We run service robots in our own returns warehouses, and our own technicians repair them.
We need a right-hand, five-finger robot hand for our existing arms, to handle goods, tools and handles made for people.

1. **Volume and cost.** 1,000 hands a year, at about €3,000 each including a share of the tooling.
2. **Arm interface.** The arm ends in a Ø52 mm face with a Ø38 mm spigot just under 7 mm long. The spigot has four radial M3 threads at 90°, 4 mm from the face.
3. **Size.** Palm no wider than 90 mm, thumb not counted. No more than 240 mm from the arm's face to the longest fingertip. The arm has no room for any part of the hand.
4. **Mass.** 650 g at most.
5. **Grip.** 10 N at a fingertip and 15 N at the tip of the thumb.
6. **Carrying.** Hold a 5 kg bucket by its handle in four fingers.
7. **Power loss.** The hand must not drop what it holds when the supply fails or is cut.
8. **Motion.** Each finger curls through at least 140°, from straight to a fist. The thumb swings at least 65°, so that it can oppose the fingers and also press on the side of the index finger. Each full movement takes less than 1 s without load.
9. **Repeatability.** Fingertips return to the same place within 0.5 mm, whichever way up the hand is.
10. **Supply and control.** 24 V, 2 A at most, with RS485. The arm's cable ends in a five-pin GX12 plug.
11. **Environment.** Dry indoor use with ordinary dust; no washing.
12. **Repair.** A technician with hand tools can change a damaged finger without taking the hand off the arm.

**Design reasoning**

## What the bucket and the pinch ask

The bucket weighs 49 N, or 12.3 N a finger if four share it evenly. The worst pose is palm level with straight fingers, where the handle hangs furthest out. A pinch asks less force, but at the end of a longer lever. Holding without power rules out any drive that can be pushed back. The mass, the palm's width and the price all limit the number of drives.

## Six drives for twelve joints

Two joints in each finger and four in the thumb give a fist and both thumb grips. One servo per joint would be the most agile. Twelve small linear servos at 32 g weigh 384 g of the 650 g allowed, and side by side at 10.8 mm they need 130 mm of a 90 mm palm. They would also double the dearest bought item. Cords wound by motors are lighter, but need a brake to hold without power, and a worn cord must be threaded anew.

I use six self-locking screw servos and couple the other joints with rigid bars. The standard servo has a 10 mm stroke, works at 105 N, and stalls and holds at 150 N. Its motor lies beside the screw, so it is only 42.5 mm long from rear pin to rod end. Four lie in the palm behind their knuckles, which stand 19.3 mm apart.

With the standard reduction, and a tenth lost to friction, a finger bent to 40° would press with 9.2 N and the thumb with as little as 14 N. All six servos therefore have 1.2 times that reduction: they work at 126 N, stall at 180 N and run at 10.8 mm/s. Their maker has yet to confirm that screw, bearing and force cell bear 180 N, so for holding I count on 150 N.

## One push, two finger joints

The rod pushes a crank of 7.2 mm radius on the back of the finger link. The knuckle turns 84°, and a crossed bar from the bracket to the fingertip adds 74° at the middle joint. The joints are 32 mm apart.

The rod's lever about the knuckle is 5.5 mm with the finger straight, 7.2 mm at 40° and 5.2 mm shut. A straight finger at stall gives 180 × 5.5 / (74 + 1.25 × 42) = 7.8 N at the pad; 1.25 is the bar's ratio there. At 40° it gives 180 × 7.2 / (67 + 0.92 × 42) = 12.3 N. No other crank cures this. The pad works through about 150 mm, which at 10 N is 1.5 J, and after friction the rod gives 180 N × 9.6 mm × 0.9 = 1.56 J, too little above that for a plain crank to even out. I put the strength where the finger is bent, since that is how it grips.

The bucket asks 12.3 × (42 + 1.25 × 10) = 0.67 N·m of a straight finger, or 122 N of its rod. That is below the 150 N it holds, but above the 113 N that friction leaves of the working force: the finger holds the bucket but should not be asked to curl it up.

## A thumb that carries its own servo

The swing servo lies across the heel of the palm. At its shortest lever, 5.6 mm, it gives 0.71 N·m working and 1.01 N·m at stall. With the thumb open its tip is about 99 mm from the swing axis, so a hold of 150 N resists some 8.5 N sideways.

A bend servo in the palm would have to push across that swing axis. The folded servo fits the thumb's first segment, which is 56 mm between joints, so it rides there and pushes the middle segment. Two long bars from the swivel make the base joint follow, and a short bar bends the end joint. The price is a bulky first segment. I estimate 18.7 to 20.3 N at the tip at stall, before springs and friction.

## The frame above the swing servo

One milled 6061 frame takes the thrust of the five servos in the palm. The swing servo's bay leaves a web 5.2 mm thick and about 42 mm wide at its root. With the bucket at 179 mm from the wrist face, the root sees 49 × 132 = 6.5 N·m, or 34 MPa on a section modulus of 189 mm³. The alloy yields at about 240 MPa. The root is rounded to 2 mm because the stress peaks there; even doubled, it is 68 MPa, below the 95 MPa or so that the alloy bears in fatigue. A moulded frame of glass-filled nylon would be cheaper, but is about a tenth as stiff. I estimate 0.6 mm of sag at the grip in aluminium, so nylon would sag some 6 mm.

## Small joints without rattle

Brackets, finger links and the thumb's support, swivel and middle link are milled from 7075, because many of their lugs are only 2.3 to 3.4 mm in radius round pressed pins and axles. Most joints run on Ø3 axles in pairs of flanged bronze bushes. At a knuckle the rod's 180 N and the bar's 120 N can add to 300 N, which is 33 MPa on two bushes 1.5 mm long. The rod's Ø2 pin sits 1.4 mm deep in each lug: 180 N shears it with 29 MPa and presses on the lugs with 32 MPa, far below what hardened steel and 7075 bear. The thumb servo's rear pin bridges 14.7 mm between the side plates and bends with up to 250 MPa, so it is hardened too. The bars are laser-cut phosphor bronze with reamed eyes, so they run on steel pins and axles without bushes.

Torsion springs keep the play on one side. A finger's spring gives 6.8 N·mm at least, while a fingertip of about 7 g at 22 mm weighs on its joint with 1.5 N·mm.

## Skins that suit a thousand a year

Covers and shells are injection moulded in PC-ABS. All four fingers use the same two shell halves, so two moulds make 8,000 pieces a year, and printing them would cost more each time. Three fingers share one glass-filled nylon tip core; the middle finger's extra length is in its rubber sleeve. The grip surfaces are compression-moulded NBR. Ribs inside the palm cover bear on the frame between the servos and keep grip loads off their cases.

## Two amps for six motors

Six servos at 1.5 A and 8 V would take 72 W, and the arm gives 48 W. The controller therefore allots 5 A at 8 V to all six, about 1.9 A at 24 V, and two digits squeeze at full force at a time. Their screws then hold without current while the next two tighten.

The board lies under the back of the wrist and palm, with a keyed plug for each servo. Finger leads rise through the frame's windows. The thumb's lead crosses the swing axis through a window in the swivel, then is tied to the support, so that swinging twists it rather than pulls it.

## Building and opening the hand

Each finger is built on the bench with its servo and laid into the frame from the back. Its bracket sits in a groove with a spring pin and two screws; one steel keeper closes all four anchor seats. The thumb goes in from the palm side. Board, neck, flange and covers follow.

To change a finger, the technician takes off both covers and the keeper, unplugs the lead, removes two screws and prises the finger up against the grip of its spring pin. The palm cover's notch is open at the side, so it comes off past the thumb. The wrist stays on the arm.

## Check against the brief

**Cost:** not costed. Six servos instead of twelve, shared mouldings and laser-cut bars serve it, but parts, assembly and a share of the tooling must be priced against the €3,000 before release.

**Arm interface:** met; the flange has the Ø38 bore, 7 mm deep, and four radial screw holes at 90°, 4 mm from its face.

**Size:** met, with an 80.7 mm palm where 90 mm is allowed, and about 218 mm of length where 240 mm is.

**Mass:** met on paper; the parts add up to 573 g, which is the specified mass, against a limit of 650 g.

**Fingertip force:** missed with a straight finger, at 7.8 N before friction. At 40° a tenth lost to friction leaves 12.3 × 0.9 = 11 N at stall, which is to be tested. I ask the buyer whether 10 N from bent fingers will do. If not, a finger drive that does more work in its stroke has to be worked out; the model below doesn't have one.

**Thumb force:** to be tested; losing a tenth to friction leaves at least 18.7 × 0.9 = 16.8 N, before springs.

**Bucket:** to be tested. The sums hold for a steady, evenly shared load, but 122 N against 150 N leaves little for jolts with straight fingers. The controller therefore clears a lift only once all four knuckles have closed to 60° round the handle. The fingertips then hook under it, and a hanging hand asks 12.3 × (37 + 0.82 × 9) / 6.8 = 80 N of each rod.

**Power loss:** met by the self-locking screws only up to 150 N at each rod; their hold at the 180 N of a full squeeze isn't shown and is still to be checked with the maker. If they don't hold it, the hand needs a stronger servo.

**Motion:** met in angle, with 158° of finger curl and 75° of thumb swing against 140° and 65°; the time is to be tested. The model's moves bring the thumb to the index and middle fingertips and to the side of the index finger; both grips are to be tried on a built hand. No servo uses more than its 10 mm stroke, which takes 0.93 s at 10.8 mm/s.

**Repeatability:** to be tested. A straight middle finger multiplies its rod's error by (81 + 1.25 × 49) / 5.5 = 26, so for 0.5 mm the servo must return within 0.019 mm. Its maker has to say whether it does; if not, it needs a finer position sensor.

**Supply and control:** RS485 and the supply come through a five-pin GX12 socket in the neck. The 2 A limit isn't shown yet: the allotted 40 W stays within 48 W only if the converters are at least 84% efficient and the controller keeps to its allotment. The current is to be measured, and the allotment cut if it is over.

**Environment:** met for dry use; life in dust is to be tested, since the knuckles are open and nothing is sealed.

**Repair:** met for a whole finger, which then needs calibrating. Worn sleeves are bonded, and must be cut off and replaced.

Two answers hold up the release: the servo maker's on 180 N and 0.019 mm, and the buyer's on straight fingers. The costing and the open tests must come before it too.

design.py (build123d, millimetres) builds the pieces and their assembly, and ends with product, the parts list, where each made piece names the folder of its shop programs. Part 1 of 3:

FILE: design.py
"""Right five-finger linkage hand: twelve joints, six linear servos."""
import functools
import math
from bisect import bisect
from itertools import accumulate

from build123d import *


# Hand frame: X from the wrist face to the fingertips, Y toward the thumb, Z out of the back.
# Link frames: x along the link, z toward its back, y along its axle; a positive turn about y closes the digit.
HEIGHT = 115.9
DRAFT = 1
CORNER = 2.6                    # inside corners of milled pieces

# Fingers: knuckle X and Y, splay, length of the tip segment, knuckle angle as posed
PITCH = 19.3
FINGERS = {"index": (136.6, 1.5 * PITCH, 2, 47, 31), "middle": (137, 0.5 * PITCH, 0, 49.3, 40),
           "ring": (136.7, -0.5 * PITCH, -3, 47, 46), "little": (135.3, -1.5 * PITCH, -6, 41.3, 39)}
LINK = 32
KNUCKLE_OPEN, KNUCKLE_TRAVEL = 3, 84
CRANK, BAR_FOOT, BAR_HEAD = (-4.5, 5.6), (-1.1, -4.5), (-4.4, 2.4)  # pins on link, bracket and fingertip

# Thumb: each joint has its angle when open and, if driven, its travel and its angle as posed
SWING_AXIS = (60, 20.5, -17)
SWING_OPEN, SWING_TRAVEL, SWING = 15, 75, 86
THUMB_OFFSET, THUMB_FIRST, THUMB_MIDDLE, THUMB_TIP = 14, 56, 23, 25
BASE_OPEN, BASE_TRAVEL, BASE = 38, 34, 38
MIDDLE_OPEN, END_OPEN = -11, 8
SWING_CRANK, BEND_CRANK = (-5.4, 5.8), (-1, 12.5)
LONG_FOOT, LONG_HEAD = (-4.7, -6.8), (-3.3, 5.3)                    # axles on swivel and middle link
SHORT_FOOT, SHORT_HEAD = (1.2, -3.8), (-5.9, 5.1)                   # pins on side plates and tip
THUMB_TIE, BALL_PAD = (49.5, -5.4), 1
SPACERS, SPACER, SPACER_THREAD = [(0, 6.8), (48.8, -0.9)], 4, 5.5   # the side plates are screwed against them

# Folded linear servo, from its rear pivot
SERVO_SHUT, STROKE, SERVO_WIDE, SERVO_HIGH = 42.5, 10, 10.8, 24.8
SERVO_REAR, SERVO_STEP, SERVO_FRONT = 4, 8.5, 40.5
SERVO_NEWTONS, SERVO_STALL, SERVO_SPEED = 126, 180, 10.8            # with 1.2 times the standard reduction
ROD, ROD_LONG, ROD_THREAD, ROD_TAPPED = 5, 18, 3, 3
OUTLET = (SERVO_STEP - 0.8, 0, -14)
LONG_EYE, SHORT_EYE, EYE_BALL, EYE_NOSE, EYE_WIDE, EYE_SLOT = 11.1, 4.7, 5.2, 2.3, 3.06, 3.2
EYE_THREAD, EYE_FLATS, RELIEF, RELIEF_LONG = 4.6, 2.3, 2.3, 0.8
# Each eye is screwed in to the nearest half turn of its length, 0.13 at most of the stroke's spare 0.2; a jig holds it upright while its nut is locked
LOCK_NUT, LOCK_NUT_FLATS = 1.5, 4.5
FINGER_ANCHOR, BEND_ANCHOR, SWING_ANCHOR = (-57.85, 10), (5.25, 11), (-51.15, 7.5)
SWING_SERVO_X, SWING_EYE_TURN = 66, 90                              # it lies flat, with its rear mount turned

# Joints: axles and pins are pressed into one member and run, greased, in the other
AXLE, AXLE_PRESS, DOWEL_PRESS, AXLE_RUN = 3, 2.98, 2.99, 3.03       # H7 seats that grip every h6 axle and every m6 dowel
PIN, PIN_PRESS, PIN_RUN, LEAD_IN = 2, 1.99, 2.03, 0.2
DOWELS = {"Link pin": 6, "Bend pin": 10, "Short bar pin": 16}       # ISO 8734
TIP_PIN, KNURL, KNURL_LONG = 7, 2.02, 1.5                           # the knurl holds it in the nylon; drawn plain at its mean
BUSH, BUSH_SEAT, BUSH_BONDED = 4.02, 4, 4.07                        # a 3 x 4 bush with its oversize, its H7 seat in metal, its seat in nylon
BUSH_LONG, BUSH_RIM, BUSH_FLANGE = 1.5, 5.4, 0.4
LUG, AXLE_LUG, AXLE_THREAD = 2.3, 2.7, 4
TONGUE, FORK, CHEEK = 3.2, 3.65, 5.25                               # half widths at a knuckle
TIP_SLOT, TIP_TONGUE, TIP_FORK = 2, 3.35, 3.95                      # and at a tip's joint
TIP_FACE = 3.45                                                     # its bushes are bonded in a gauge that holds them to width, whatever the moulding's
LINK_CEILING, LINK_SHOULDER, LINK_RIB, MIDDLE_CEILING = 3.6, 4.8, 3.3, 2.2
BAR_SLOT, BAR_THICK, BAR_EYE, LONG_BAR_THICK = 3, 2.5, 2, 1
THUMB_CORE, PLATE_IN, PLATE_THICK, KNUCKLE_SEAT, WASHER = 5.4, 6.6, 1.5, 8.4, 0.75  # half widths in the thumb
FINGER_AXLE, THUMB_AXLE = 6.6, 9.4                                  # half lengths: through the shells, so that their screws tighten on steel
WAFER, WAFER_HIGH, EYE_SLEEVE = 4.5, 0.6, 3.5
SAW = 20                                                            # cutter that leaves the round-bottomed slots
BRACKET_SAW, SWIVEL_SAW, MIDDLE_SAW = (3.5, -10.3), (-11, -7.8), (-7.6, 10.9)
BRACKET_SCREWS, BRACKET_PIN, BRACKET_FLOOR, BRACKET_TAIL = (-10.8, -15), (-12.9, 1.7), -4, -17.1
SWIVEL_END, SWIVEL_GAP, SUPPORT_LUG, SUPPORT_BASE, SWING_DOWEL = 9.5, 5.6, 3, 2.9, 8
SWIVEL_WINDOW, WINDOW_FLOOR = (-2.5, 1.3), 1.8
HUB, HUB_FLOOR, HUB_ROOM = 9.4, 3, 17                               # carries the swing spring
SUPPORT_SCREWS = [(54, 17.3), (66, 17.3), (66, 24.5)]
TIE_AT, TIE_HOLE = (2.6, -9.2), 3.2                                 # in the support's rear lug, for the tie of the bend servo's lead

# Torsion springs keep every pivot on one side of its play, however the hand is turned; none passes 56% of its wire's strength
WIRE, COIL, TIP_LEG, SPRING_BEND = 0.5, 2.45, 3.2, 38               # at the tips' joints
ROOT_WIRE, BASE_COIL, SWING_COIL = 0.85, 3.1, 5.5                   # at the thumb's root
TIP_ARBOR, BASE_ARBOR = (4, 3.7), (5, 5)                            # diameter and length of the acetal sleeves on which the coils ride
SPRING_PIN, SPRING_PIN_LONG = 1.5, 10
SPRING_POST, THUMB_POST, SWING_POST = (25.4, -1.6), (16.1, -0.4), (-2.5, -8.5)      # in finger link, thumb middle link and thumb support

# Wrist
WRIST, CENTRING, CENTRING_DEEP, FLANGE_LONG, SPIGOT_END, NECK_END = 52, 38, 7, 8, 11.5, 41
NECK_BORE, NECK_FLAT, NECK_DRAFT = 47, 22.2, 0.6
SOCKET_X, SOCKET_WALL, POST_X, POST_LONG, POST_WALL = 20, 1.9, 36.5, 16, 1.4
SOCKET_CUPS, MOUNT_X, MOUNT_SEAT = 4.5, 4, 22.5
SOCKET_FLATS, SOCKET_FLANGE, KEY_WIDE, KEY_END = 15, 2, 6, 28       # two ledges in the neck key the socket's hexagon flange
FLANGE_SCREWS = (-13, -4.5, 4.5, 13)

# Frame and board
FOOT_X, FRAME_SIDE, ANCHOR_FACE, HEADS, EYE_GAP = 10.5, 37, 60, (72.6, 84), 6.4
M2_DEEP, M3_DEEP, ANCHOR_SHOULDER, ANCHOR_THREAD, ANCHOR_SEAT, ANCHOR_DEEP = 5, 8, 12, 5, 11.7, 17.8
BOSS_BOTTOM, FRAME_BOTTOM, DECK, PAD_SEAT, BOARD_Z, RAIL_TOP, HEAD_TOP = -12.5, -8, 2, 3.5, 5.3, 6.5, 11.5
BAY, BAY_SIDE, BAY_TOP, BAY_ROOT = (45, 73.6), -27.1, -3.2, 2       # the plain web over the swing servo's bay carries the whole hand
WINDOW_REAR, WINDOW_HALF, WINDOW_RELIEF = 2.6, 6.35, 0.4            # a finger servo's window, from its anchor
KEEPER_SCREWS, KEEPER_THICK = [(74.8, -14.3), (74.8, 1.6), (74.8, 18.2)], 1
PALM_SCREWS, INSERT, INSERT_LONG = [(90, -15.7), (90, 1.2), (112, -17.5), (112, 18.9)], 3, 4
BOARD_SCREWS, BOARD_THICK, BOARD_WING, BOARD_FRONT = [(37.5, -14.3), (37.5, 14.3)], 1.2, 52.3, 61
BOARD_RESTS = [(59, -15), (59, 15.8)]                               # the board is screwed down behind the bay only; its front lies loose on these
BOARD_OUTLINE = [(13, -17.5, 1), (BOARD_WING, -17.5, 1), (BOARD_WING, -28, 1), (BOARD_FRONT, -28, 1), (BOARD_FRONT, 28.5, 1), (BOARD_WING, 28.5, 1),
                 (BOARD_WING, 17.5, 1), (24, 17.5, 1), (24, 2, 1), (13, 2, 1)]
BOARD_SOCKETS = {"inlet": (24, 9.5, 180, None), "little": (BOARD_FRONT, -21.6, 0, "+8VA"), "ring": (BOARD_FRONT, -8.5, 0, "+8VA"),
                 "middle": (BOARD_FRONT, 9.5, 0, "+8VB"), "index": (BOARD_FRONT, 22.2, 0, "+8VB"),
                 "bend": (46.7, 17.5, 90, "+8VB"), "swing": (46.7, -17.5, -90, "+8VA")}     # JST PH: mouth, its bearing, rail
LEADS = {"inlet": 27, "little": 29, "ring": 30, "middle": 30, "index": 30, "bend": 45, "tail": 22, "swing": 31}   # free lengths
SOCKET_MOUTH = 6.25                                                 # from a PH socket's pins
CONVERTERS = {"+8VA": (17.8, -5.5), "+8VB": (43.4, 2.4)}            # a gap pad under each leads its heat into the frame
GAP_PAD = 6
SERVO_AMPS, RAIL_AMPS = 1.5, 5                                      # a servo at its working force; a converter at its most

# Covers
WALL, COVER_GAP = 1.5, 0.3
NOTCH, SKIRT_DEEP, SKIRT_WALL = (46.7, 74), 7, 1.4                  # at the thumb's root
SKIRT = [(NOTCH[0] + COVER_GAP, 29.7), (56.5, 35.25), (59.5, 36.2), (63, 37.2), (66, 37.95), (70, 38.7), (NOTCH[1] - COVER_GAP, 39.2)]
BACK_SCREWS, BACK_SCREW_Z = [(76.5, 39.1), (122.5, 39.5)], 4.2      # X, and Y of the head
PANEL = [(56.5, 35.3, 11.5, 19.5, 18), (66, 38, 13.3, 22.3, 19.8), (80, 39.8, 14.8, 25.2, 20.5),
         (100, 40.35, 14.6, 27, 19.6), (133, 39.9, 12.4, 27.4, 17)]       # X, half width, shoulder, half panel, top
CUFF, CUFF_CROWN = (49, 31, 12.2, 16.6, 22.1), 2.4
DIMPLE, DIMPLE_BALL = (55, 0, 32.7), 14
LIP_SIDE, LIP_CREST, LIP_VALLEY, LIP_BLEND = 39.6, 11.9, 9.8, (126.5, 133)
LIP_SHOULDER, LIP_HOLLOW = 3.5, 2.4                                 # the lip's shoulders are fuller inside, where the outer fingers' shells pass
PALM = [(NECK_END - 1, 25.6, 26, 24.4), (48, 30.4, 24.8, 16.5), (57, 35.4, 23, 12), (66, 38, 22, 11), (80, 39.8, 19.5, 10.5),
        (100, 40.35, 14.6, 10.5), (118, 40.1, 14.2, 7), (136, 39.6, 14.2, 7)]         # X, half width, depth, corner
PALM_FLOOR, PALM_PAD, PALM_EDGE = 1.2, 0.9, 126
PALM_RIB, FRONT_RIB = 1, (124.2, -10.4)                             # X and top of the rib along the front edge
PALM_RIBS = [[(92, -15.9), (110, -17.3)], [(114, -17.7), (124.2, -18.5)], [(92, 1.2), (124.2, 0.4)],
             [(93, 18.5), (110, 18.9)], [(114, 18.9), (124.2, 19.1)]]       # they bear on the frame between the servos

# Digits: x, half width, palm side, back, fullness (and that of the palm side, where it differs)
FINGER_SKIN = [(-8, 7.5, -7.9, 9.2, 2.8), (2, 7.6, -7.9, 9.3, 2.8), (16, 7.5, -7.9, 8.9, 2.8), (38, 7.4, -7.6, 9, 2.8)]
FINGER_ROOM = [(-9, 6.3, -5.9, 8.1, 2.6, 2.6), (0, 6.3, -5.9, 8.1, 2.6, 2.6), (8, 6.3, -5.8, 7.2, 2.6, 2.6), (27, 6.3, -5.8, 6.9, 2.6, 2.6),
               (32, 6.3, -5.7, 7.9, 3, 2.6), (39, 6.2, -5.7, 7.9, 3, 2.6)]
FINGER_PAD, SEAM = 0.8, 0.1                                         # shells seat on the links, and stop short of the middle plane
THUMB_SKIN = [(-7, 9.9, -10, 16, 4.5, 4.5), (4, 10.4, -12.5, 18.6, 4.5, 4.3), (15, 10.7, -14.5, 19.4, 4, 1.9), (28, 10.8, -15.5, 19.8, 3.4, 1.8),
              (40, 10.7, -14.6, 20, 3.8, 1.8), (49, 10.5, -13.3, 19.8, 4.1, 4), (60, 10.4, -11.5, 18.5, 4.3, 4.3)]       # its ball is lean where it passes the palm
HEEL_SKIN = [(-8, 10.4, -10.5, 16.8, 4), (1, 10.6, -10, 17.2, 4), (8, 10.2, -9, 14.6, 3.6), (21, 8.5, -7.9, 12.4, 3)]
WAIST_SKIN = [(4, 9.5, -8.8, 15.4, 3.8), (8, 9.2, -8.1, 13.6, 3.6), (18, 7.9, -7.2, 11.7, 3.2), (29, 7.5, -7, 11, 3)]
HEEL_ROOM = [(-9, 9.1, -9.2, 16, 4), (0, 9.3, -8.9, 15.9, 4), (8, 8.1, -6.9, 12.3, 3.6), (18, 6.7, -6, 10.6, 3.2), (30, 6.3, -5.8, 9.9, 3)]
THUMB_TIP_SKIN = [(1, 7.7, -6.5, 10.6, 2.6), (8, 7.7, -7.4, 8.3, 2.5), (14, 7.4, -7.8, 6.5, 2.4), (THUMB_TIP - 6, 6.8, -7.3, 5.1, 2.3)]
EAR, HOOD, TANG, DOME = 4.6, 2.4, 2.1, 6
COLLAR = [(EAR + 2, -14, 0), (EAR + 2, 3, 3), (HOOD + 1.7, 7, 3), (HOOD + 1.7, 14, 0)]      # where a tip's collar meets its sleeve


def fingertip_skin(finger):
    length = FINGERS[finger][3]
    return [(1, 7.1, -6.3, 8.4, 2.6), (length - 29, 6.3, -5.8, 6.8, 2.5), (length - 16, 6.7, -8.2, 4.2, 2.4), (length - DOME, 6.3, -9.6, 1, 2.4)]


# ---------------------------------------------------------------- linkage

def turned(point, angle):
    """A point (x, z) turned about y."""
    c, s = math.cos(math.radians(angle)), math.sin(math.radians(angle))
    return point[0] * c + point[1] * s, point[1] * c - point[0] * s


def ahead(point, length):
    return point[0] + length, point[1]


def pin(point, y=0.0, angle=0.0):
    """The place of a pin (x, z) in a link's frame."""
    return Pos(point[0], y, point[1]) * Rot(0, angle, 0)


def aimed(start, end):
    return pin(start, 0, -math.degrees(math.atan2(end[1] - start[1], end[0] - start[0])))


def crossed_bar(foot, head, link, first_open, second_open, first):
    """A crossed four-bar at the angle first: the second joint's angle, the bar's place on the link, and its length."""
    length = math.dist(turned(foot, -first_open), ahead(turned(head, second_open), link))
    foot = turned(foot, -first)
    span, arm = math.dist(foot, (link, 0)), math.hypot(*head)
    spread = math.acos((span ** 2 + arm ** 2 - length ** 2) / (2 * span * arm))
    second = math.degrees(math.atan2(head[1], head[0]) - math.atan2(foot[1], foot[0] - link) % math.tau + spread)
    return second, aimed(foot, ahead(turned(head, second), link)), length


def servo_places(frame, anchor, crank, eye):
    """Case, rod and rod eye of a servo that reaches from its anchor to a crank pin."""
    case = frame * aimed(anchor, crank)
    reach = math.dist(anchor, crank)
    return {"case": case, "rod": case * Pos(reach - eye, 0, 0), "eye": case * Pos(reach, 0, 0), "out": reach - eye - SERVO_SHUT}


def spring_leg(post, size, wire, coil, hand):
    """Bearing on the coil, and length, of a leg that lies on a post of that size; hand is 1 where the wire runs out anticlockwise."""
    far, off = math.hypot(*post), coil + (wire + size) / 2
    return math.degrees(math.atan2(post[1], post[0]) - hand * math.acos(off / far)), round(math.sqrt(far ** 2 - off ** 2) + 1.5, 1)


def winding(wire, coil, turns, first, second):
    wrap, pitch = 360 * turns + round((first[0] - second[0]) % 360), wire + 0.01
    return {"wire": wire, "coil": coil, "pitch": pitch, "wrap": wrap, "legs": (first[1], second[1]),
            "ends": [Rot(0, angle - first[0], 0) * Pos(coil, side * pitch * wrap / 720, 0) for angle, side in ((0, -1), (wrap, 1))]}


finger_bar = functools.partial(crossed_bar, BAR_FOOT, BAR_HEAD, LINK, KNUCKLE_OPEN, 0)
long_bar = functools.partial(crossed_bar, LONG_FOOT, LONG_HEAD, THUMB_FIRST, BASE_OPEN, MIDDLE_OPEN)
short_bar = functools.partial(crossed_bar, SHORT_FOOT, SHORT_HEAD, THUMB_MIDDLE, MIDDLE_OPEN, END_OPEN)
FINGER_BAR, LONG_BAR, SHORT_BAR = finger_bar(KNUCKLE_OPEN)[2], long_bar(BASE_OPEN)[2], short_bar(MIDDLE_OPEN)[2]

HAND = Pos(0, 0, HEIGHT) * Rot(0, 0, -90)
KNUCKLES = [Pos(x, y, 0) * Rot(0, 0, splay) for x, y, splay, _, _ in FINGERS.values()]


def finger_places(knuckle, angle):
    curl, bar, _ = finger_bar(angle)
    root = HAND * knuckle
    link = root * Rot(0, angle, 0)
    return {"root": root, "link": link, "bar": link * bar, "joint": link * Pos(LINK, 0, 0), "tip": link * pin((LINK, 0), 0, curl),
            "angle": angle, "curl": curl, **servo_places(root, FINGER_ANCHOR, turned(CRANK, angle), LONG_EYE)}


def bend_crank(base):
    """The bend servo's crank pin, seen from the thumb's first segment."""
    return ahead(turned(BEND_CRANK, long_bar(base)[0]), THUMB_FIRST)


DIGITS = [finger_places(knuckle, sizes[4]) for knuckle, sizes in zip(KNUCKLES, FINGERS.values())]
MIDDLE = long_bar(BASE)[0]
END = short_bar(MIDDLE)[0]
SUPPORT = HAND * Plane(SWING_AXIS, x_dir=(0, 1, 0), z_dir=(-1, 0, 0)).location
SWIVEL = SUPPORT * Rot(0, 0, SWING)
FIRST_LINK = SWIVEL * pin((THUMB_OFFSET, 0), 0, BASE)
MIDDLE_LINK = FIRST_LINK * pin((THUMB_FIRST, 0), 0, MIDDLE)
END_LINK = MIDDLE_LINK * pin((THUMB_MIDDLE, 0), 0, END)
BEND_SERVO = servo_places(FIRST_LINK, BEND_ANCHOR, bend_crank(BASE), SHORT_EYE)
SWING_PLANE = HAND * Pos(SWING_SERVO_X, *SWING_AXIS[1:]) * Rot(0, 0, 90)
SWING_SERVO = servo_places(SWING_PLANE, SWING_ANCHOR, turned(SWING_CRANK, SWING), SHORT_EYE)
SWING_PIN = (SWING_AXIS[1] + SWING_ANCHOR[0], SWING_AXIS[2] + SWING_ANCHOR[1])
CRANK_Z = SWING_AXIS[0] - SWING_SERVO_X
EYE_NECK = math.sqrt(EYE_BALL ** 2 - ROD_THREAD ** 2) / 2
SUPPORT_GAP = SWIVEL_END + BUSH_FLANGE + 0.05
ANCHOR_MOUTH = Pos(ANCHOR_FACE, *SWING_PIN) * Rot(0, -90, 0)
CHEEK_EDGE = (math.sqrt(HUB_ROOM ** 2 - SWIVEL_GAP ** 2) / 2, -SWIVEL_GAP / 2)
SPRINGS = {"Torsion spring": winding(WIRE, COIL, 6, spring_leg(ahead(SPRING_POST, -LINK), SPRING_PIN, WIRE, COIL, 1), (-SPRING_BEND, TIP_LEG)),
           "Thumb tip spring": winding(WIRE, COIL, 4, spring_leg(ahead(THUMB_POST, -THUMB_MIDDLE), SPRING_PIN, WIRE, COIL, 1), (-END, TIP_LEG)),
           "Thumb base spring": winding(ROOT_WIRE, BASE_COIL, 5, spring_leg(turned(LONG_FOOT, -BASE), AXLE, ROOT_WIRE, BASE_COIL, 1),
                                        spring_leg(SPACERS[0], SPACER, ROOT_WIRE, BASE_COIL, -1)),
           "Thumb swing spring": winding(ROOT_WIRE, SWING_COIL, 6, spring_leg(turned(CHEEK_EDGE, SWING), 0, ROOT_WIRE, SWING_COIL, 1),
                                         spring_leg((SWING_POST[0], -SWING_POST[1]), PIN, ROOT_WIRE, SWING_COIL, -1))}
NECK_SEAT = Pos(FLANGE_LONG, 0, NECK_FLAT) * Rot(0, -NECK_DRAFT, 0)
SOCKET = NECK_SEAT * Pos(SOCKET_X - FLANGE_LONG, 0, 0)
POST_TOP = BOARD_Z + BOARD_THICK + POST_LONG
SOCKET_PINS = [turned((2.7, 0), 72 * k + 36) for k in range(5)]
FLANGE_HEADS = [Pos(CENTRING_DEEP, y, (DECK + FRAME_BOTTOM) / 2) * Rot(0, -90, 0) for y in FLANGE_SCREWS]
MOUNT_HOLES = [Rot(90 * k, 0, 0) * Pos(MOUNT_X, 0, MOUNT_SEAT) for k in range(4)]
BACK_HEADS = [Pos(x, side * y, BACK_SCREW_Z) * Rot(-90 * side, 0, 0) for x, y in BACK_SCREWS for side in (1, -1)]
SIDE_TAPS = [head * Pos(0, 0, FRAME_SIDE - abs(head.position.Y)) for head in BACK_HEADS]


# ---------------------------------------------------------------- outlines and lofts

def belt(*wheels):
    """The face inside a belt laid anticlockwise round wheels (x, y, r); it passes inside those with a negative radius."""
    normals = [math.atan2(b[1] - a[1], b[0] - a[0]) - math.acos((a[2] - b[2]) / math.dist(a[:2], b[:2]))
               for a, b in zip(wheels, wheels[1:] + wheels[:1])]

    def rim(wheel, angle):
        return wheel[0] + wheel[2] * math.cos(angle), wheel[1] + wheel[2] * math.sin(angle)

    edges = []
    for k, wheel in enumerate(wheels):
        on, off = normals[k - 1], normals[k]
        if wheel[2]:
            wrap = (off - on) % math.copysign(math.tau, wheel[2])
            edges.append(Edge.make_three_point_arc(rim(wheel, on), rim(wheel, on + wrap / 2), rim(wheel, off)))
        edges.append(Edge.make_line(rim(wheel, off), rim(wheels[(k + 1) % len(wheels)], off)))
    return Face(Wire(edges))


def rounded(*corners):
    """The face inside anticlockwise corners (x, y, fillet radius)."""
    wheels = []
    for k, (x, y, radius) in enumerate(corners):
        back, on = ((Vector(*corners[(k + step) % len(corners)][:2]) - Vector(x, y)).normalized() for step in (-1, 1))
        sine = on.cross(back).Z
        centre = Vector(x, y) + (back + on) * (radius / abs(sine) if radius else 0)
        wheels.append((centre.X, centre.Y, math.copysign(radius, sine)))
    return belt(*wheels)


def across(x):
    return Plane.YZ.offset(x)


def even(rows, count):
    """Rows at even steps of x, on curves through the given ones that never overshoot them."""
    rates = [[(v - u) / (b[0] - a[0]) for u, v in zip(a, b)] for a, b in zip(rows, rows[1:])]
    slopes = [rates[0], *([2 * p * q / (p + q) if p * q > 0 else 0 for p, q in zip(a, b)] for a, b in zip(rates, rates[1:])), rates[-1]]
    out = []
    for i in range(count):
        x = rows[0][0] + (rows[-1][0] - rows[0][0]) * i / (count - 1)
        k = min(bisect([row[0] for row in rows], x), len(rates)) - 1
        step = rows[k + 1][0] - rows[k][0]
        t = (x - rows[k][0]) / step
        out.append([(1 + 2 * t) * (1 - t) ** 2 * a + t * (1 - t) ** 2 * step * p + t * t * (3 - 2 * t) * b + t * t * (t - 1) * step * q
                    for a, b, p, q in zip(rows[k], rows[k + 1], slopes[k], slopes[k + 1])])
    return out


def half_oval(x, half, z0, z1, fullness, spans=14):
    """One side of a digit's section, from its palm side to its back; it leans in from the parting by the draft."""
    mid, high, lean = (z0 + z1) / 2, (z1 - z0) / 2, abs(half) * math.tan(math.radians(1.5 * DRAFT))
    fine = []
    for k in range(401):
        power = 2 / fullness[-1 if k < 200 else 0]
        out = math.sin(k * math.pi / 400) ** power if 0 < k < 400 else 0
        cosine = math.cos(k * math.pi / 400)
        fine.append(Vector(x, half * out, mid - (high - lean * out) * math.copysign(abs(cosine) ** power, cosine)))
    run = [0, *accumulate((b - a).length for a, b in zip(fine, fine[1:]))]
    spots = [(bisect(run, s := run[-1] * k / spans) - 1, s) for k in range(1, spans)]
    points = [fine[0], *(fine[i] + (fine[i + 1] - fine[i]) * ((s - run[i]) / (run[i + 1] - run[i])) for i, s in spots), fine[-1]]
    ways = [Vector(0, way * half, lean).normalized() * (run[-1] / spans) for way in (1, -1)]
    return Edge.make_spline(points, ways, parameters=list(range(spans + 1)), scale=False)


def limb(rows, inset=0.0, whole=False, dome=0.0):
    """A digit's smooth body through rows, or its half on the -y side; inset makes it smaller all round, dome closes its end."""
    rows = [(x, half - inset, z0 + inset, z1 - inset, n) for x, half, z0, z1, *n in even(rows, 12)]
    x, half, z0, z1, n = rows[-1]
    slopes = [(b - a) / (x - rows[-2][0]) for a, b in zip(rows[-2], rows[-1][:4])]
    for angle in (22, 42, 58, 72, 83) if dome else ():
        on, size = dome * math.sin(math.radians(angle)), math.cos(math.radians(angle))
        low, high = z0 + slopes[2] * on, z1 + slopes[3] * on
        rows.append((x + on, (half + slopes[1] * on) * size, (low + high - (high - low) * size) / 2, (low + high + (high - low) * size) / 2, n))
    return Solid.make_loft([Wire([half_oval(x, -half, z0, z1, n), half_oval(x, half, z0, z1, n) if whole else Edge.make_line((x, 0, z1), (x, 0, z0))])
                            for x, half, z0, z1, n in rows])


def panel_section(x, half, shoulder, panel, top, wall=0.0, crown=0.5):
    """The back's section: steep side, round shoulder, bevelled flank and a slightly crowned panel."""
    side = [(half - wall, 0, 0), (half - wall - 1.1, shoulder - 0.7 * wall, 3 - wall), (panel - 0.2 * wall, top - crown - wall, 0)]
    edges = rounded(*side, *[(-y, z, r) for y, z, r in reversed(side)]).outer_wire().order_edges()
    edges[3] = Edge.make_three_point_arc(edges[3] @ 0, (0, top - wall), edges[3] @ 1)
    return across(x) * Wire(edges)


def wrist_section(x, radius):
    """A half circle."""
    marks = [0, 17, 29, 58, 122, 151, 163, 180]
    arcs = [Edge.make_circle(radius, start_angle=a, end_angle=b) for a, b in zip(marks, marks[1:])]
    return across(x) * Wire([*arcs, Edge.make_line((-radius, 0), (radius, 0))])


def lip_section(wall):
    """Four scallops, one over each knuckle."""
    side, crest, shoulder = LIP_SIDE - wall, LIP_CREST - wall, LIP_HOLLOW if wall else LIP_SHOULDER
    waves = [(PITCH * k / 2, crest if k % 2 else LIP_VALLEY - wall) for k in range(3, -4, -1)]
    edges = [Edge.make_bezier(a, (a[0] - 4, a[1]), (b[0] + 4, b[1]), b) for a, b in zip(waves, waves[1:])]
    ends = [Edge.make_bezier((s * side, 0), (s * (side - 0.3), 0.7 * crest), (s * (side - shoulder), crest), (s * 1.5 * PITCH, crest)) for s in (1, -1)]
    return Face(Wire([ends[0], *edges, ends[1], Edge.make_line((-side, 0), (side, 0))]))


@functools.cache
def palm_body(side=0.0, floor=0.0):
    """The palm's smooth body, less so much at its sides and its floor."""
    sections = []
    for x, half, depth, corner in even(PALM, 17):
        half, depth, corner = half - side, depth - floor, corner - side
        foot = half - depth * math.tan(math.radians(1.5 * DRAFT))
        sections.append(across(x) * rounded((half, 0, 0), (-half, 0, 0), (-foot, -depth, corner), (foot, -depth, corner)).outer_wire())
    return Solid.make_loft(sections)


UP, DOWN = (Align.CENTER, Align.CENTER, Align.MIN), (Align.CENTER, Align.CENTER, Align.MAX)


def taper(diameter, height, angle=DRAFT):
    """A pin that stands on z = 0 and widens by its draft."""
    return Solid.make_cone(diameter / 2, diameter / 2 + height * math.tan(math.radians(angle)), height)


def screw_seat(shank, head, floor, depth):
    """The room for a screw whose head bears on z = 0."""
    return taper(head, depth) + Pos(0, 0, -floor) * Solid.make_cylinder(shank / 2, floor)


def axle_seat():
    """The room in a shell for an axle that ends at z = 0, and for its screw."""
    return screw_seat(AXLE + 0.15, WAFER + 0.2, 2, 3)


def tapped(size, pitch, depth):
    """The room of a blind tapped hole below z = 0, with the drill's overrun."""
    return Pos(0, 0, -depth) * Solid.make_cylinder(size / 2, depth) + Pos(0, 0, -depth - 3 * pitch) * Solid.make_cylinder((size - pitch) / 2, 3 * pitch)


def outward(point, half):
    """A place on the -y side of a link, with z pointing out."""
    return pin(point, -half) * Rot(90, 0, 0)


# ---------------------------------------------------------------- covers

def back_body(wall):
    """Cuff, raised panel and knuckle lip as one solid; with a wall, the room inside them."""
    with BuildPart() as body:
        add(Solid.make_loft([panel_section(*row, wall) for row in even(PANEL, 10)]))
        with BuildSketch():                             # steep step behind the knuckles
            add(rounded((40, -50, 0), (128.5 - wall, -50, 0), (132.2 - wall, 0, 600), (129.3 - wall, 50, 0), (40, 50, 0)))
        extrude(amount=30, taper=18, mode=Mode.INTERSECT)
        add(Solid.make_loft([wrist_section(NECK_END, WRIST / 2 + 0.2 - 1.15 * wall), panel_section(*CUFF, 1.15 * wall, CUFF_CROWN), panel_section(*PANEL[0], wall)]))
        extrude(across(123) * lip_section(0.9 * wall + 0.02 * bool(wall)), amount=17, dir=(1, 0, 0))
        with BuildSketch(Plane.XZ):                     # blends from the step into the lip's valleys
            (rear, front), high, low = LIP_BLEND, LIP_CREST - 0.1 - wall, LIP_VALLEY - 0.1 - wall
            with BuildLine():
                Polyline((rear, high), (rear - 3, high), (rear - 3, low), (front, low))
                RadiusArc((front, low), (rear, high), 14)
            make_face()
        extrude(amount=1.5 * PITCH - 0.5, both=True)
    return body.part


@functools.cache
def back_room():
    with BuildPart() as room:
        add(back_body(WALL))
        with Locations(DIMPLE):
            Sphere(DIMPLE_BALL + WALL, rotation=(90, 0, 90), mode=Mode.SUBTRACT)
        with BuildSketch():                             # pads that bear on the frame's sides
            with Locations([(x, side * (FRAME_SIDE + 3.05)) for x, _ in BACK_SCREWS for side in (1, -1)]):
                RectangleRounded(5, 6, 0.5)
        extrude(amount=20, taper=-NECK_DRAFT, mode=Mode.SUBTRACT)
    return room.part


def make_back_cover(hollow=True):
    with BuildPart() as cover:
        add(back_body(0))
        with BuildSketch():                             # scalloped front edge
            edge = []
            for x, y, *_ in reversed(FINGERS.values()):
                edge += [(x + 1.6, y, 24), (x - 0.6, y + PITCH / 2, 8)]
            add(rounded((NECK_END + COVER_GAP, -45, 0), (131, -45, 0), *edge[:-1], (134, 45, 0), (NECK_END + COVER_GAP, 45, 0)))
        extrude(amount=30, taper=NECK_DRAFT, mode=Mode.INTERSECT)
        with Locations(DIMPLE):
            Sphere(DIMPLE_BALL, rotation=(90, 0, 90), mode=Mode.SUBTRACT)
        with BuildSketch():                             # skirt that closes the palm cover's notch
            Polygon(*[(x, y - SKIRT_WALL) for x, y in SKIRT], *reversed(SKIRT), align=None)
        extrude(amount=-SKIRT_DEEP, taper=NECK_DRAFT)
        if hollow:
            add(back_room(), mode=Mode.SUBTRACT)
            with Locations(BACK_HEADS):
                Cylinder(1.1, 8, mode=Mode.SUBTRACT)
                Cone(1.1, 3.4, 2.3, mode=Mode.SUBTRACT)
    return cover.part


def thumb_scoop(wall):
    """The dish in the palm in which the thumb swings."""
    with BuildPart() as scoop:
        for z, grow in ((-14 + 0.8 * wall, 0.6 * wall), (-30, 9 + 1.15 * wall)):
            with BuildSketch(Plane.XY.offset(z)):
                add(rounded((46.3 - 0.15 * grow - wall, 14.3 - grow, 3 + wall), (94 + grow, 14.3 - grow, 18 + grow), (94 + grow, 60, 0), (46.3 - 0.15 * grow - wall, 60, 0)))
        loft()
        for z, starts, end in ((-18, (16, 22), 98), (-14, (18, 26), 96.5), (-9.4, (41, 41), 97.5)):     # its floor falls away for the ball of the thumb
            with BuildSketch(Plane.XY.offset(z + 0.8 * wall)):
                add(rounded((60, starts[0], 0), (end + wall, starts[1], 6 + wall), (end + wall + (55 - starts[1]) / 6, 55, 0), (60, 55, 0)))
        loft(ruled=True)
    return scoop.part


@functools.cache
def palm_room():
    with BuildPart() as room:
        add(palm_body(WALL, PALM_FLOOR))
        add(thumb_scoop(WALL), mode=Mode.SUBTRACT)
        with Locations([Pos(x, y, FRAME_BOTTOM) * Rot(180, 0, 0) for x, y in PALM_SCREWS]):
            add(taper(5.6, 16) - taper(INSERT, 16, -NECK_DRAFT), mode=Mode.SUBTRACT)
        with BuildSketch(Plane.XY.offset(-16)):         # teeth between the knuckles
            with Locations([(132.8, PITCH * k) for k in (-1, 0, 1)]):
                Rectangle(8, 1.9)
        extrude(amount=13, taper=DRAFT, mode=Mode.SUBTRACT)
        for ends, top in [*((rib, FRAME_BOTTOM) for rib in PALM_RIBS), ([(FRONT_RIB[0], y) for y in (-41, 41)], FRONT_RIB[1])]:
            with BuildSketch(Plane.XY.offset(top)):
                add(belt(*[(x, y, PALM_RIB / 2) for x, y in ends]))
            extrude(amount=-10, taper=-NECK_DRAFT, mode=Mode.SUBTRACT)
    return room.part


def make_palm_cover(hollow=True):
    with BuildPart() as cover:
        add(palm_body())
        with BuildSketch():                             # a bay for each finger
            edge = []
            for y in (-PITCH, 0, PITCH):
                edge += [(PALM_EDGE, y - 1.7, 0.6), (131, y - 1.2, 0), (131, y + 1.2, 0), (PALM_EDGE, y + 1.7, 0.6)]
            add(rounded((NECK_END + COVER_GAP, -45, 0), (133, -45, 0), (133, -37.2, 0), (PALM_EDGE - 1, -36.2, 1), *edge,
                        (PALM_EDGE, 36.6, 1), (134, 37.2, 0), (134, 45, 0), (NECK_END + COVER_GAP, 45, 0)))
        extrude(amount=-30, taper=NECK_DRAFT, mode=Mode.INTERSECT)
        add(thumb_scoop(0), mode=Mode.SUBTRACT)
        with BuildSketch():                             # notch for the thumb's swivel, open so that the cover comes off past it
            add(rounded((NOTCH[0], 11, 3), (NOTCH[1], 11, 3), (NOTCH[1], 44, 0), (NOTCH[0], 44, 0)))
        extrude(amount=-32, taper=-DRAFT, mode=Mode.SUBTRACT)
        with BuildSketch(Plane.XY.offset(-SKIRT_DEEP)):         # room for the ball of the thumb
            add(rounded((70, 20, 0), (73, 20, 0), (79.5, 27.3, 6), (92, 44, 0), (70, 44, 0)))
        extrude(amount=-25, taper=-DRAFT, mode=Mode.SUBTRACT)
        if hollow:
            add(palm_room(), mode=Mode.SUBTRACT)
    return cover.part


def palm_pad_outline():
    return rounded((49, -26, 4), (66, -34.5, 30), (88, -36.5, 40), (PALM_EDGE - 1.7, -36.8, 1.5), (PALM_EDGE - 0.7, -15, 0), (PALM_EDGE - 0.7, 36.8, 1.5),
                   (101, 36.8, 3), (96, 8, 22), (49, 7, 3))


def make_palm_pad(hollow=True):
    with BuildPart() as pad:
        add(palm_body(-PALM_PAD, -PALM_PAD))
        extrude(palm_pad_outline(), amount=-30, mode=Mode.INTERSECT)
        if hollow:
            add(palm_body(), mode=Mode.SUBTRACT)
    return pad.part


def neck_room():
    with BuildPart() as room:
        with Locations(across(FLANGE_LONG)):
            add(taper(NECK_BORE, NECK_END - FLANGE_LONG, NECK_DRAFT))
        with Locations(NECK_SEAT):                      # flat for the socket and the post
            Box(80, 30, 5, align=UP, mode=Mode.SUBTRACT)
        with BuildSketch(across(FLANGE_LONG)):          # ledges that keep the socket from turning
            with Locations([(side * (SOCKET_FLATS + KEY_WIDE) / 2, NECK_FLAT) for side in (1, -1)]):
                RectangleRounded(KEY_WIDE, 2 * SOCKET_FLANGE, 0.2)
        extrude(amount=KEY_END - FLANGE_LONG, taper=NECK_DRAFT, mode=Mode.SUBTRACT)
    return room.part


def make_wrist_neck(hollow=True):
    with BuildPart() as neck:
        with BuildSketch(across(FLANGE_LONG)):
            Circle(WRIST / 2)
        extrude(amount=NECK_END - FLANGE_LONG)
        with Locations(SOCKET):                         # hole for a GX12 socket, in a flat recess
            Cylinder(6.05, SOCKET_WALL, align=UP, mode=Mode.SUBTRACT)
            with Locations((0, 0, SOCKET_WALL)):
                add(taper(17, 3, 50), mode=Mode.SUBTRACT)
        with Locations((POST_X, 0, POST_TOP + POST_WALL)):
            add(screw_seat(2.8, 5.4, POST_WALL + 0.2, 3), mode=Mode.SUBTRACT)
        if hollow:
            add(neck_room(), mode=Mode.SUBTRACT)
    return neck.part


# ---------------------------------------------------------------- shells, tips and pads of the digits

def seated(body, half):
    """A half shell's room, flat along the links."""
    return body & Solid.make_box(200, half + 1, 100, Plane((-50, -half, -50)))


def finger_pad_zone():
    """The pad wraps the palm side and the flanks, and two straps close it over the back."""
    return Plane.XZ * rounded((7, -12, 0), (24, -12, 0), (24, -4, 3), (27.5, 5, 4), (27.5, 12, 0), (24.3, 12, 0), (24.3, 4.2, 2), (11, 4.2, 2), (11, 12, 0),
                              (7.5, 12, 0), (7.5, 6, 3), (4.8, 1.5, 3), (7, -4, 3))


def finger_room():
    with BuildPart() as room:
        add(seated(limb(FINGER_ROOM), CHEEK))
        with BuildSketch(Plane.XZ):                     # step in the hood's edge, over the crank
            add(rounded((-4, 6, 0), (-0.3, 6, 0), (-0.3, 11, 0), (-4, 11, 0)))
        extrude(amount=2.8, taper=DRAFT)
    return room.part


@functools.cache
def make_finger_shell(hollow=True):
    with BuildPart() as shell:
        add(limb(FINGER_SKIN))
        extrude(finger_pad_zone(), amount=9, taper=-DRAFT, mode=Mode.SUBTRACT)
        add(limb(FINGER_SKIN, FINGER_PAD))
        with Locations(outward((LINK, 0), FINGER_AXLE - 0.4)):      # round boss on the ear
            Cone(EAR - 0.3, EAR - 1.4, 1.6, align=UP)
        with BuildSketch(Plane.XZ.offset(SEAM)):        # hood, ears and the openings at both joints
            add(rounded((-2, 12, 0), (-2, 6, 0.6), (-6.3, 6, 3.5), (-6.3, -EAR, 5), (6, -EAR, 1), (6, -12, 0), (25, -12, 0), (25, -EAR, 0.6),
                        (LINK + EAR, -EAR, EAR), (LINK + EAR, 1.5, 2), (LINK + 2, 4.1, 0.6), (LINK + 2, 12, 0)))
        extrude(amount=9, taper=DRAFT, mode=Mode.INTERSECT)
        with Locations([outward((x, 0), FINGER_AXLE) for x in (0, LINK)]):
            add(axle_seat(), mode=Mode.SUBTRACT)
        if hollow:
            add(finger_room(), mode=Mode.SUBTRACT)
    return shell.part


def make_finger_pad(hollow=True):
    with BuildPart() as pad:
        add(limb(FINGER_SKIN, -0.1, whole=True))
        extrude(finger_pad_zone(), amount=9, both=True, mode=Mode.INTERSECT)
        if hollow:
            add(limb(FINGER_SKIN, FINGER_PAD, whole=True), mode=Mode.SUBTRACT)
    return pad.part


def tang(rows):
    """The blade that carries a sleeve."""
    x, _, low, high, _ = rows[-1]
    return Plane.XZ * belt((EAR + 0.8, -3, 0), (x + 0.5, (low + high) / 2, 2.4), (EAR - 0.4, 5.6, 0))


def tip_slot():
    """The slot for the bar and the spring, whose leg bears on its floor; it has draft toward its mouth."""
    floor = COIL + WIRE / 2
    with BuildPart() as slot:
        with BuildSketch():
            Polygon((floor, -TIP_SLOT), (floor, TIP_SLOT), (floor - 20, TIP_SLOT + 0.2), (floor - 20, -TIP_SLOT - 0.2), align=None)
        extrude(amount=12, both=True)
        with BuildSketch(Plane.XZ):                     # the collar stays whole
            Polygon((HOOD, 4.3), (floor, 3), (floor, 12), (HOOD, 12), align=None)
        extrude(amount=TIP_TONGUE, both=True, mode=Mode.SUBTRACT)
    return slot.part


def tip_core(rows, head, hollow):
    with BuildPart() as tip:
        add(limb(rows, dome=DOME))
        with BuildSketch(Plane.XZ):                     # collar, hollowed for the shell's ears
            add(rounded(*COLLAR, (HOOD, 14, 0), (HOOD, 4.3, 0.6), (EAR + 0.3, 1.8, 2), (EAR + 0.3, -14, 0)))
        extrude(amount=9, taper=DRAFT, mode=Mode.INTERSECT)
        with BuildSketch(Plane.XZ):                     # tongue with the bar's lug
            add(belt((0, 0, 3.8), (EAR + 1, -3.7, 0), (EAR + 1, 3, 0), (HOOD + 0.8, 6.6, 0), (*head, LUG - 0.1)))
        extrude(amount=TIP_TONGUE, taper=DRAFT)
        extrude(tang(rows), amount=TANG, taper=DRAFT)
        mirror(about=Plane.XZ)
        if hollow:
            with BuildSketch(Plane.XZ):
                Circle(BUSH_BONDED / 2)
                with Locations(head):
                    Circle(PIN / 2)
            extrude(amount=TIP_TONGUE, both=True, mode=Mode.SUBTRACT)
            add(tip_slot(), mode=Mode.SUBTRACT)
    return tip.part


def tip_sleeve(rows, core, hollow):
    with BuildPart() as sleeve:
        add(limb(rows, whole=True, dome=DOME))
        with BuildSketch(Plane.XZ):
            add(rounded(*COLLAR, (-5, 14, 0), (-5, -14, 0)))
        extrude(amount=9, both=True, mode=Mode.SUBTRACT)
        if hollow:
            extrude(tang(core), amount=TANG, both=True, mode=Mode.SUBTRACT)
    return sleeve.part


def make_fingertip(finger, hollow=True):
    return tip_core(fingertip_skin(finger), BAR_HEAD, hollow)


def make_finger_sleeve(finger, hollow=True):
    """Three fingers share one core: the middle finger's greater length is in its sleeve."""
    return tip_sleeve(fingertip_skin(finger), fingertip_skin("index" if finger == "middle" else finger), hollow)


def make_thumb_tip(hollow=True):
    return tip_core(THUMB_TIP_SKIN, SHORT_HEAD, hollow)


def make_thumb_sleeve(hollow=True):
    return tip_sleeve(THUMB_TIP_SKIN, THUMB_TIP_SKIN, hollow)


@functools.cache
def thumb_room():
    with BuildPart() as room:
        add(seated(limb(THUMB_SKIN, 1.3), PLATE_IN + PLATE_THICK))
        with BuildSketch(Plane.XZ):                     # wall round the heel
            add(rounded((-9, 4.5, 0), (-3.6, 4.5, 0.5), (-3.6, 10, 6), (5, 19.2, 0), (5, 25, 0), (-9, 25, 0)))
        extrude(amount=12, taper=-DRAFT, mode=Mode.SUBTRACT)
    return room.part


@functools.cache
def make_thumb_shell(hollow=True):
    with BuildPart() as shell:
        add(limb(THUMB_SKIN))
        with BuildSketch(Plane.XZ.offset(SEAM)):
            add(rounded((-5, -4.5, 5), (9, -10, 3), (12, -18, 0), (53, -18, 0), (53, -4.5, 1.5), (49.5, -0.5, 3), (46.2, 9, 8), (47.5, 16.5, 3),
                        (55.5, 22, 0), (5.7, 22, 0), (-5, 10.5, 7.4)))
        extrude(amount=12, taper=DRAFT, mode=Mode.INTERSECT)
        with Locations([outward(point, THUMB_AXLE) for point in ((0, 0), THUMB_TIE)]):
            add(axle_seat(), mode=Mode.SUBTRACT)
        if hollow:
            add(thumb_room(), mode=Mode.SUBTRACT)
    return shell.part


def make_ball_pad(hollow=True):
    """The pad on the ball of the thumb; with their screws out, the two shells open on it as on a hinge."""
    with BuildPart() as pad:
        add(limb(THUMB_SKIN, -BALL_PAD, whole=True))
        with BuildSketch(Plane.XZ):
            add(rounded((13, -20, 0), (46, -20, 0), (46, -6, 6), (38, 6, 9), (10.5, -4, 2), (10.5, -10, 0)))
        extrude(amount=13, both=True, mode=Mode.INTERSECT)
        if hollow:
            add(limb(THUMB_SKIN, whole=True), mode=Mode.SUBTRACT)
    return pad.part


def thumb_pad_zone():
    """The pad's edges wave round the screws."""
    return Plane.XZ * rounded((6, -14, 0), (18.5, -14, 0), (19.3, -6, 8), (18, 0, 10), (19.3, 7, 8), (18, 20, 0), (9, 20, 0), (6.6, 9, 10), (8, 1, 12))


@functools.cache
def knuckle_room():
    with BuildPart() as room:
        add(seated(limb(HEEL_ROOM), KNUCKLE_SEAT))
        with Locations(outward((THUMB_MIDDLE, 0), THUMB_CORE)):
            add(taper(6.6, 3), mode=Mode.SUBTRACT)
        with Locations(outward((0, 0), KNUCKLE_SEAT) * Rot(180, 0, 0)):     # the side plate's lug swings here
            add(taper(13.4, 4))
    return room.part


@functools.cache
def make_knuckle_shell(hollow=True):
    """Half of the cover of the thumb's middle segment; the halves meet at their rims, which keeps them off the side plates."""
    with BuildPart() as shell:
        add(limb(HEEL_SKIN))
        with BuildSketch(Plane.XZ):                     # step on which the pad seats
            add(rounded((6, -14, 0), (30, -14, 0), (30, 20, 0), (9, 20, 0), (6.6, 9, 10), (8, 1, 12)))
        extrude(amount=12, taper=-DRAFT, mode=Mode.SUBTRACT)
        add(limb(WAIST_SKIN))
        with BuildSketch(Plane.XZ.offset(THUMB_AXLE)):  # raised oval round the two screws
            add(belt((0.3, 0.5, 5), (LONG_HEAD[0] + 1.2, LONG_HEAD[1] + 1, 6.4)))
        extrude(amount=1.6, taper=45)
        with BuildSketch(Plane.XZ):
            add(rounded((-2.2, -3.6, 3.6), (5.1, -3.6, 1), (5.4, -8, 3), (7, -11, 0), (7, -13, 0), (19.8, -13, 0), (20.5, -EAR, 1), (THUMB_MIDDLE + EAR, -EAR, EAR),
                        (THUMB_MIDDLE + EAR, 1.5, 2), (THUMB_MIDDLE + 2, 4.1, 0.6), (THUMB_MIDDLE + 2, 20, 0), (-2.8, 20, 0), (-6.8, 11, 8), (-6.6, 4.2, 5)))
        extrude(amount=12, taper=DRAFT, mode=Mode.INTERSECT)
        with Locations(outward((0, 0), THUMB_AXLE), outward(LONG_HEAD, THUMB_AXLE), outward((THUMB_MIDDLE, 0), FINGER_AXLE)):
            add(axle_seat(), mode=Mode.SUBTRACT)
        if hollow:
            add(knuckle_room(), mode=Mode.SUBTRACT)
    return shell.part


def make_thumb_pad(hollow=True):
    with BuildPart() as pad:
        add(limb(HEEL_SKIN, whole=True))
        extrude(thumb_pad_zone(), amount=12, both=True, mode=Mode.INTERSECT)
        if hollow:
            add(limb(WAIST_SKIN, whole=True), mode=Mode.SUBTRACT)
    return pad.part


def other_half(shell):
    with BuildPart() as half:
        add(shell)
        mirror(about=Plane.XZ, mode=Mode.REPLACE)
    return half.part

# ---------------------------------------------------------------- wrist and frame

def make_wrist_flange():
    with BuildPart() as flange:
        with BuildSketch():                             # 52 flange with its 38 centring for the arm's adapter
            rim, bore, spigot, edge = WRIST / 2, CENTRING / 2, NECK_BORE / 2 - 0.1, 0.5
            Polygon((CENTRING_DEEP, 0), (SPIGOT_END, 0), (SPIGOT_END, spigot - edge), (SPIGOT_END - edge, spigot), (FLANGE_LONG, spigot), (FLANGE_LONG, rim),
                    (edge, rim), (0, rim - edge), (0, bore + edge), (edge, bore), (CENTRING_DEEP, bore), align=None)
        revolve(axis=Axis.X)
        with BuildSketch(across(FLANGE_LONG)):          # flat that clocks the neck by its ledges
            with Locations((0, NECK_FLAT - SOCKET_FLANGE + 4.9)):
                Rectangle(WRIST, 10)
        extrude(amount=5, mode=Mode.SUBTRACT)
        with BuildSketch(across(FOOT_X)):               # groove that locates the frame
            with Locations((0, (DECK + FRAME_BOTTOM) / 2)):
                Rectangle(WRIST, DECK - FRAME_BOTTOM + 0.1)
        extrude(amount=5, mode=Mode.SUBTRACT)
        with Locations(FLANGE_HEADS):
            Cylinder(1.7, 12, mode=Mode.SUBTRACT)
            Cone(1.7, 3.4, 1.7, align=DOWN, mode=Mode.SUBTRACT)
        with Locations(MOUNT_HOLES):                    # four M3 screws hold the hand on the adapter
            Cylinder(1.75, 10, mode=Mode.SUBTRACT)
            Cylinder(3, 5, align=UP, mode=Mode.SUBTRACT)
    return flange.part


def make_palm_frame():
    with BuildPart() as frame:
        with BuildSketch(Plane.XY.offset(FRAME_BOTTOM)):
            add(rounded((FOOT_X, -17, 0), (41, -17, 6), (49, -23, 3), (ANCHOR_FACE, -23, 4), (ANCHOR_FACE, -33.7, 1), (68, -35, 0), (74, -FRAME_SIDE, 0),
                        (126, -FRAME_SIDE, 1), (128.2, -15, 0), (128.7, 10, 0), (128, FRAME_SIDE, 1), (73, FRAME_SIDE, 3), (61.5, 28, 2),
                        (61.5, 20.8, CORNER), (47, 20.8, 3), (41, 17, 6), (FOOT_X, 17, 0)))
        extrude(amount=HEAD_TOP - FRAME_BOTTOM)
        for floor, x0, x1, half in ((DECK, 0, HEADS[0], 45), (RAIL_TOP, HEADS[1], 140, 45), (DECK, HEADS[1], 140, 32.8)):
            with BuildSketch(Plane.XY.offset(floor)):   # web, side rails and middle rails
                with Locations(((x0 + x1) / 2, 0)):
                    RectangleRounded(x1 - x0, 2 * half, CORNER)
            extrude(amount=20, mode=Mode.SUBTRACT)
        with BuildSketch(Plane.XY.offset(RAIL_TOP)):    # room for the cover's shoulders
            with Locations((80, 39.8), (80, -36.5)):
                Rectangle(30, 10)
        extrude(amount=20, mode=Mode.SUBTRACT)
        with BuildSketch(Plane.XY.offset(DECK)):        # and for the corner of the index finger's servo
            with Locations(KNUCKLES[0] * Pos(FINGER_ANCHOR[0] + SERVO_FRONT - 1, 3.7)):
                Circle(CORNER)
        extrude(amount=5, mode=Mode.SUBTRACT)
        with BuildSketch(Plane.XY.offset(DECK)):        # seats for the gap pads; the front one runs into the neck's post
            with Locations(CONVERTERS["+8VA"]):
                RectangleRounded(GAP_PAD + 1, GAP_PAD + 1, 1)
            add(belt((POST_X, 0, 3), (*CONVERTERS["+8VB"], 0.75 * GAP_PAD)))
        extrude(amount=PAD_SEAT - DECK)
        with BuildSketch(Plane.XY.offset(DECK)):        # posts under the board
            with Locations(*BOARD_SCREWS, (POST_X, 0)):
                Circle(2.5)
            with Locations(BOARD_RESTS):
                Circle(1.5)
        extrude(amount=BOARD_Z - DECK)
        with BuildSketch(Plane.XY.offset(FRAME_BOTTOM)):        # boss for the swing servo's anchor
            with Locations((ANCHOR_FACE, SWING_PIN[0])):
                RectangleRounded(ANCHOR_SHOULDER + ANCHOR_THREAD + 2, 5.8, 1, align=(Align.MIN, Align.CENTER))
        extrude(amount=BOSS_BOTTOM - FRAME_BOTTOM)
        with BuildSketch(Plane.XY.offset(BAY_TOP)):     # bay for that servo and the thumb's support, and a pocket behind it
            add(rounded((BAY[0] + BAY_ROOT, BAY_SIDE, 0), (BAY[1], BAY_SIDE, CORNER), (BAY[1], 45, 0), (BAY[0] + BAY_ROOT, 45, 0)))
            with Locations((SWING_SERVO_X, SWING_PIN[0])):
                Rectangle(EYE_GAP, 16)
            with Locations((31.5, 0)):
                RectangleRounded(17, 20, 4.5)
        extrude(amount=-20, mode=Mode.SUBTRACT)
        with BuildSketch(Plane.XZ):                     # the bay's rear wall, with a round root where the web bends most
            add(rounded((BAY[0], BOSS_BOTTOM, 0), (BAY[0] + 5, BOSS_BOTTOM, 0), (BAY[0] + 5, BAY_TOP, 0), (BAY[0], BAY_TOP, BAY_ROOT)))
        extrude(amount=30, both=True, mode=Mode.SUBTRACT)
        anchor = FINGER_ANCHOR[0]
        rear, front = anchor + WINDOW_REAR, BRACKET_TAIL + 0.2
        with BuildSketch():                             # a window for each finger's servo and its lead
            with Locations(KNUCKLES):
                add(rounded((rear, -WINDOW_HALF, CORNER), (front, -WINDOW_HALF, CORNER), (front, WINDOW_HALF, CORNER), (rear, WINDOW_HALF, CORNER)))
                with Locations((rear + CORNER, 0)):     # the rear corners clear the case, so that all its thrust passes through the force cell
                    SlotOverall(2 * (WINDOW_HALF + WINDOW_RELIEF), 2 * CORNER, rotation=90)
                with Locations((anchor, 0)):
                    SlotOverall(18, EYE_GAP)
        extrude(amount=20, both=True, mode=Mode.SUBTRACT)
        with BuildSketch(Plane.XY.offset(HEAD_TOP - AXLE)):     # seats for the anchor pins
            with Locations([knuckle * Pos(anchor, 0) for knuckle in KNUCKLES]):
                RectangleRounded(AXLE + 0.04, 13.8, 1.3)
        extrude(amount=AXLE, mode=Mode.SUBTRACT)
        with BuildSketch(Plane.XY.offset(BRACKET_FLOOR)):       # grooves for the knuckle brackets
            with Locations([knuckle * Pos(-13, 0) for knuckle in KNUCKLES]):
                Rectangle(16, 2 * TONGUE + 0.06)
        extrude(amount=20, mode=Mode.SUBTRACT)
        with BuildSketch():
            with Locations([knuckle * Pos(x, 0) for knuckle in KNUCKLES for x in BRACKET_SCREWS], SUPPORT_SCREWS, PALM_SCREWS):
                Circle(1.1)
            with Locations([knuckle * Pos(*BRACKET_PIN) for knuckle in KNUCKLES]):
                Circle(SPRING_PIN / 2)
            with Locations((POST_X, 0)):
                Circle(1.25)
        extrude(amount=20, both=True, mode=Mode.SUBTRACT)
        with Locations([(x, y, DECK) for x, y in SUPPORT_SCREWS]):
            Cone(1.1, 2.25, 1.15, align=DOWN, mode=Mode.SUBTRACT)
        with Locations([Pos(x, y, HEAD_TOP) for x, y in KEEPER_SCREWS], [Pos(x, y, BOARD_Z) for x, y in BOARD_SCREWS], SIDE_TAPS):
            add(tapped(2, 0.4, M2_DEEP), mode=Mode.SUBTRACT)
        with Locations([head * Pos(0, 0, CENTRING_DEEP - FOOT_X) for head in FLANGE_HEADS]):
            add(tapped(3, 0.5, M3_DEEP), mode=Mode.SUBTRACT)
        with Locations(ANCHOR_MOUTH):                   # slip fit, seat and thread for the shoulder screw
            Cylinder(AXLE_RUN / 2, ANCHOR_SEAT, align=DOWN, mode=Mode.SUBTRACT)
            add(tapped(2.5, 0.45, ANCHOR_DEEP), mode=Mode.SUBTRACT)
    return frame.part


def make_anchor_keeper():
    with BuildPart() as keeper:
        with BuildSketch():
            add(rounded((71.6, -30.5, 1.5), (80, -30.5, 1), (81.6, -14, 0), (81.6, 33.6, 1), (71.6, 33.6, 1.5)))
            with Locations([knuckle * Pos(FINGER_ANCHOR[0] + 2.2, 0) for knuckle in KNUCKLES]):
                RectangleRounded(12, EYE_GAP + 0.4, 0.8, mode=Mode.SUBTRACT)
            with Locations(KEEPER_SCREWS):
                Circle(1.15, mode=Mode.SUBTRACT)
        extrude(amount=KEEPER_THICK)
    return keeper.part


def make_main_board():
    with BuildPart() as board:
        with BuildSketch():
            add(rounded(*BOARD_OUTLINE))
            with Locations(BOARD_SCREWS):
                Circle(1.1, mode=Mode.SUBTRACT)
            with Locations((POST_X, 0)):
                Circle(1.35, mode=Mode.SUBTRACT)
        extrude(amount=BOARD_THICK)
    return board.part


# ---------------------------------------------------------------- links

def make_knuckle_bracket():
    with BuildPart() as bracket:
        with BuildSketch(Plane.XZ):
            add(belt((0, 0, 3.3), (BRACKET_TAIL, DECK, 0), (BRACKET_TAIL, BRACKET_FLOOR, 0), (-5, BRACKET_FLOOR - 1.6, -1.6), (*BAR_FOOT, LUG)))
            Circle(BUSH_SEAT / 2, mode=Mode.SUBTRACT)
            with Locations(BAR_FOOT):
                Circle(PIN_PRESS / 2, mode=Mode.SUBTRACT)
        extrude(amount=TONGUE, both=True)
        with BuildSketch(Plane.XZ):
            with Locations(BRACKET_SAW):
                Circle(SAW / 2)
        extrude(amount=BAR_SLOT / 2, both=True, mode=Mode.SUBTRACT)
        with Locations([pin((x, BRACKET_FLOOR), 0, 180) for x in BRACKET_SCREWS]):
            Cylinder(1, 8, align=DOWN, mode=Mode.SUBTRACT)
        with Locations(BRACKET_PIN):
            Hole(SPRING_PIN / 2)
    return bracket.part


def make_finger_link():
    with BuildPart() as link:
        with BuildSketch(Plane.XZ):
            add(belt((0, 0, 3.4), (LINK, 0, 3.4), (21, 3.6, 2), (4, 8.2, -CORNER), (*CRANK, LUG)))
            with Locations((0, 0), (LINK, 0)):
                Circle(AXLE_PRESS / 2, mode=Mode.SUBTRACT)
            with Locations(CRANK):
                Circle(PIN_PRESS / 2, mode=Mode.SUBTRACT)
            with Locations(SPRING_POST):
                Circle(SPRING_PIN / 2, mode=Mode.SUBTRACT)
        extrude(amount=CHEEK, both=True)
        with BuildSketch(Plane.XY.offset(LINK_SHOULDER)):
            with Locations((0, LINK_RIB + 5), (0, -LINK_RIB - 5)):
                Rectangle(90, 10)
        extrude(amount=5, mode=Mode.SUBTRACT)
        with BuildSketch(Plane.XY.offset(LINK_CEILING)):        # channel for the bracket and the bar
            Rectangle(90, 2 * FORK)
        extrude(amount=-10, mode=Mode.SUBTRACT)
        with BuildSketch():                             # fork for the fingertip, slot for the rod eye
            with Locations((LINK, 0)):
                RectangleRounded(26, 2 * TIP_FORK, CORNER)
            with Locations((CRANK[0] - 2.5, 0)):
                SlotOverall(12, EYE_SLOT)
        extrude(amount=10, both=True, mode=Mode.SUBTRACT)
    return link.part


def flat_bar(length, thickness, half, bow=0.0, eye=BAR_EYE, bore=PIN_RUN):
    """A coupling bar of bearing bronze; bow bends it into an S round the two axles."""
    with BuildPart() as bar:
        with BuildSketch():
            add(belt((0, 0, eye), (6, -half - bow - 4, -4), (length - 5, bow - half - 4, -4),
                     (length, 0, eye), (length - 6, half + bow + 4, -4), (5, half - bow + 4, -4)) if not bow else
                belt((0, 0, eye), (length - 4.5, bow - half - 3, -3), (length, 0, eye), (4.5, half - bow + 3, -3)))
            with Locations((0, 0), (length, 0)):
                Circle(bore / 2, mode=Mode.SUBTRACT)
        extrude(amount=thickness)
    return bar.part


def make_finger_bar():
    return flat_bar(FINGER_BAR, BAR_THICK, 1.5, 0.7)
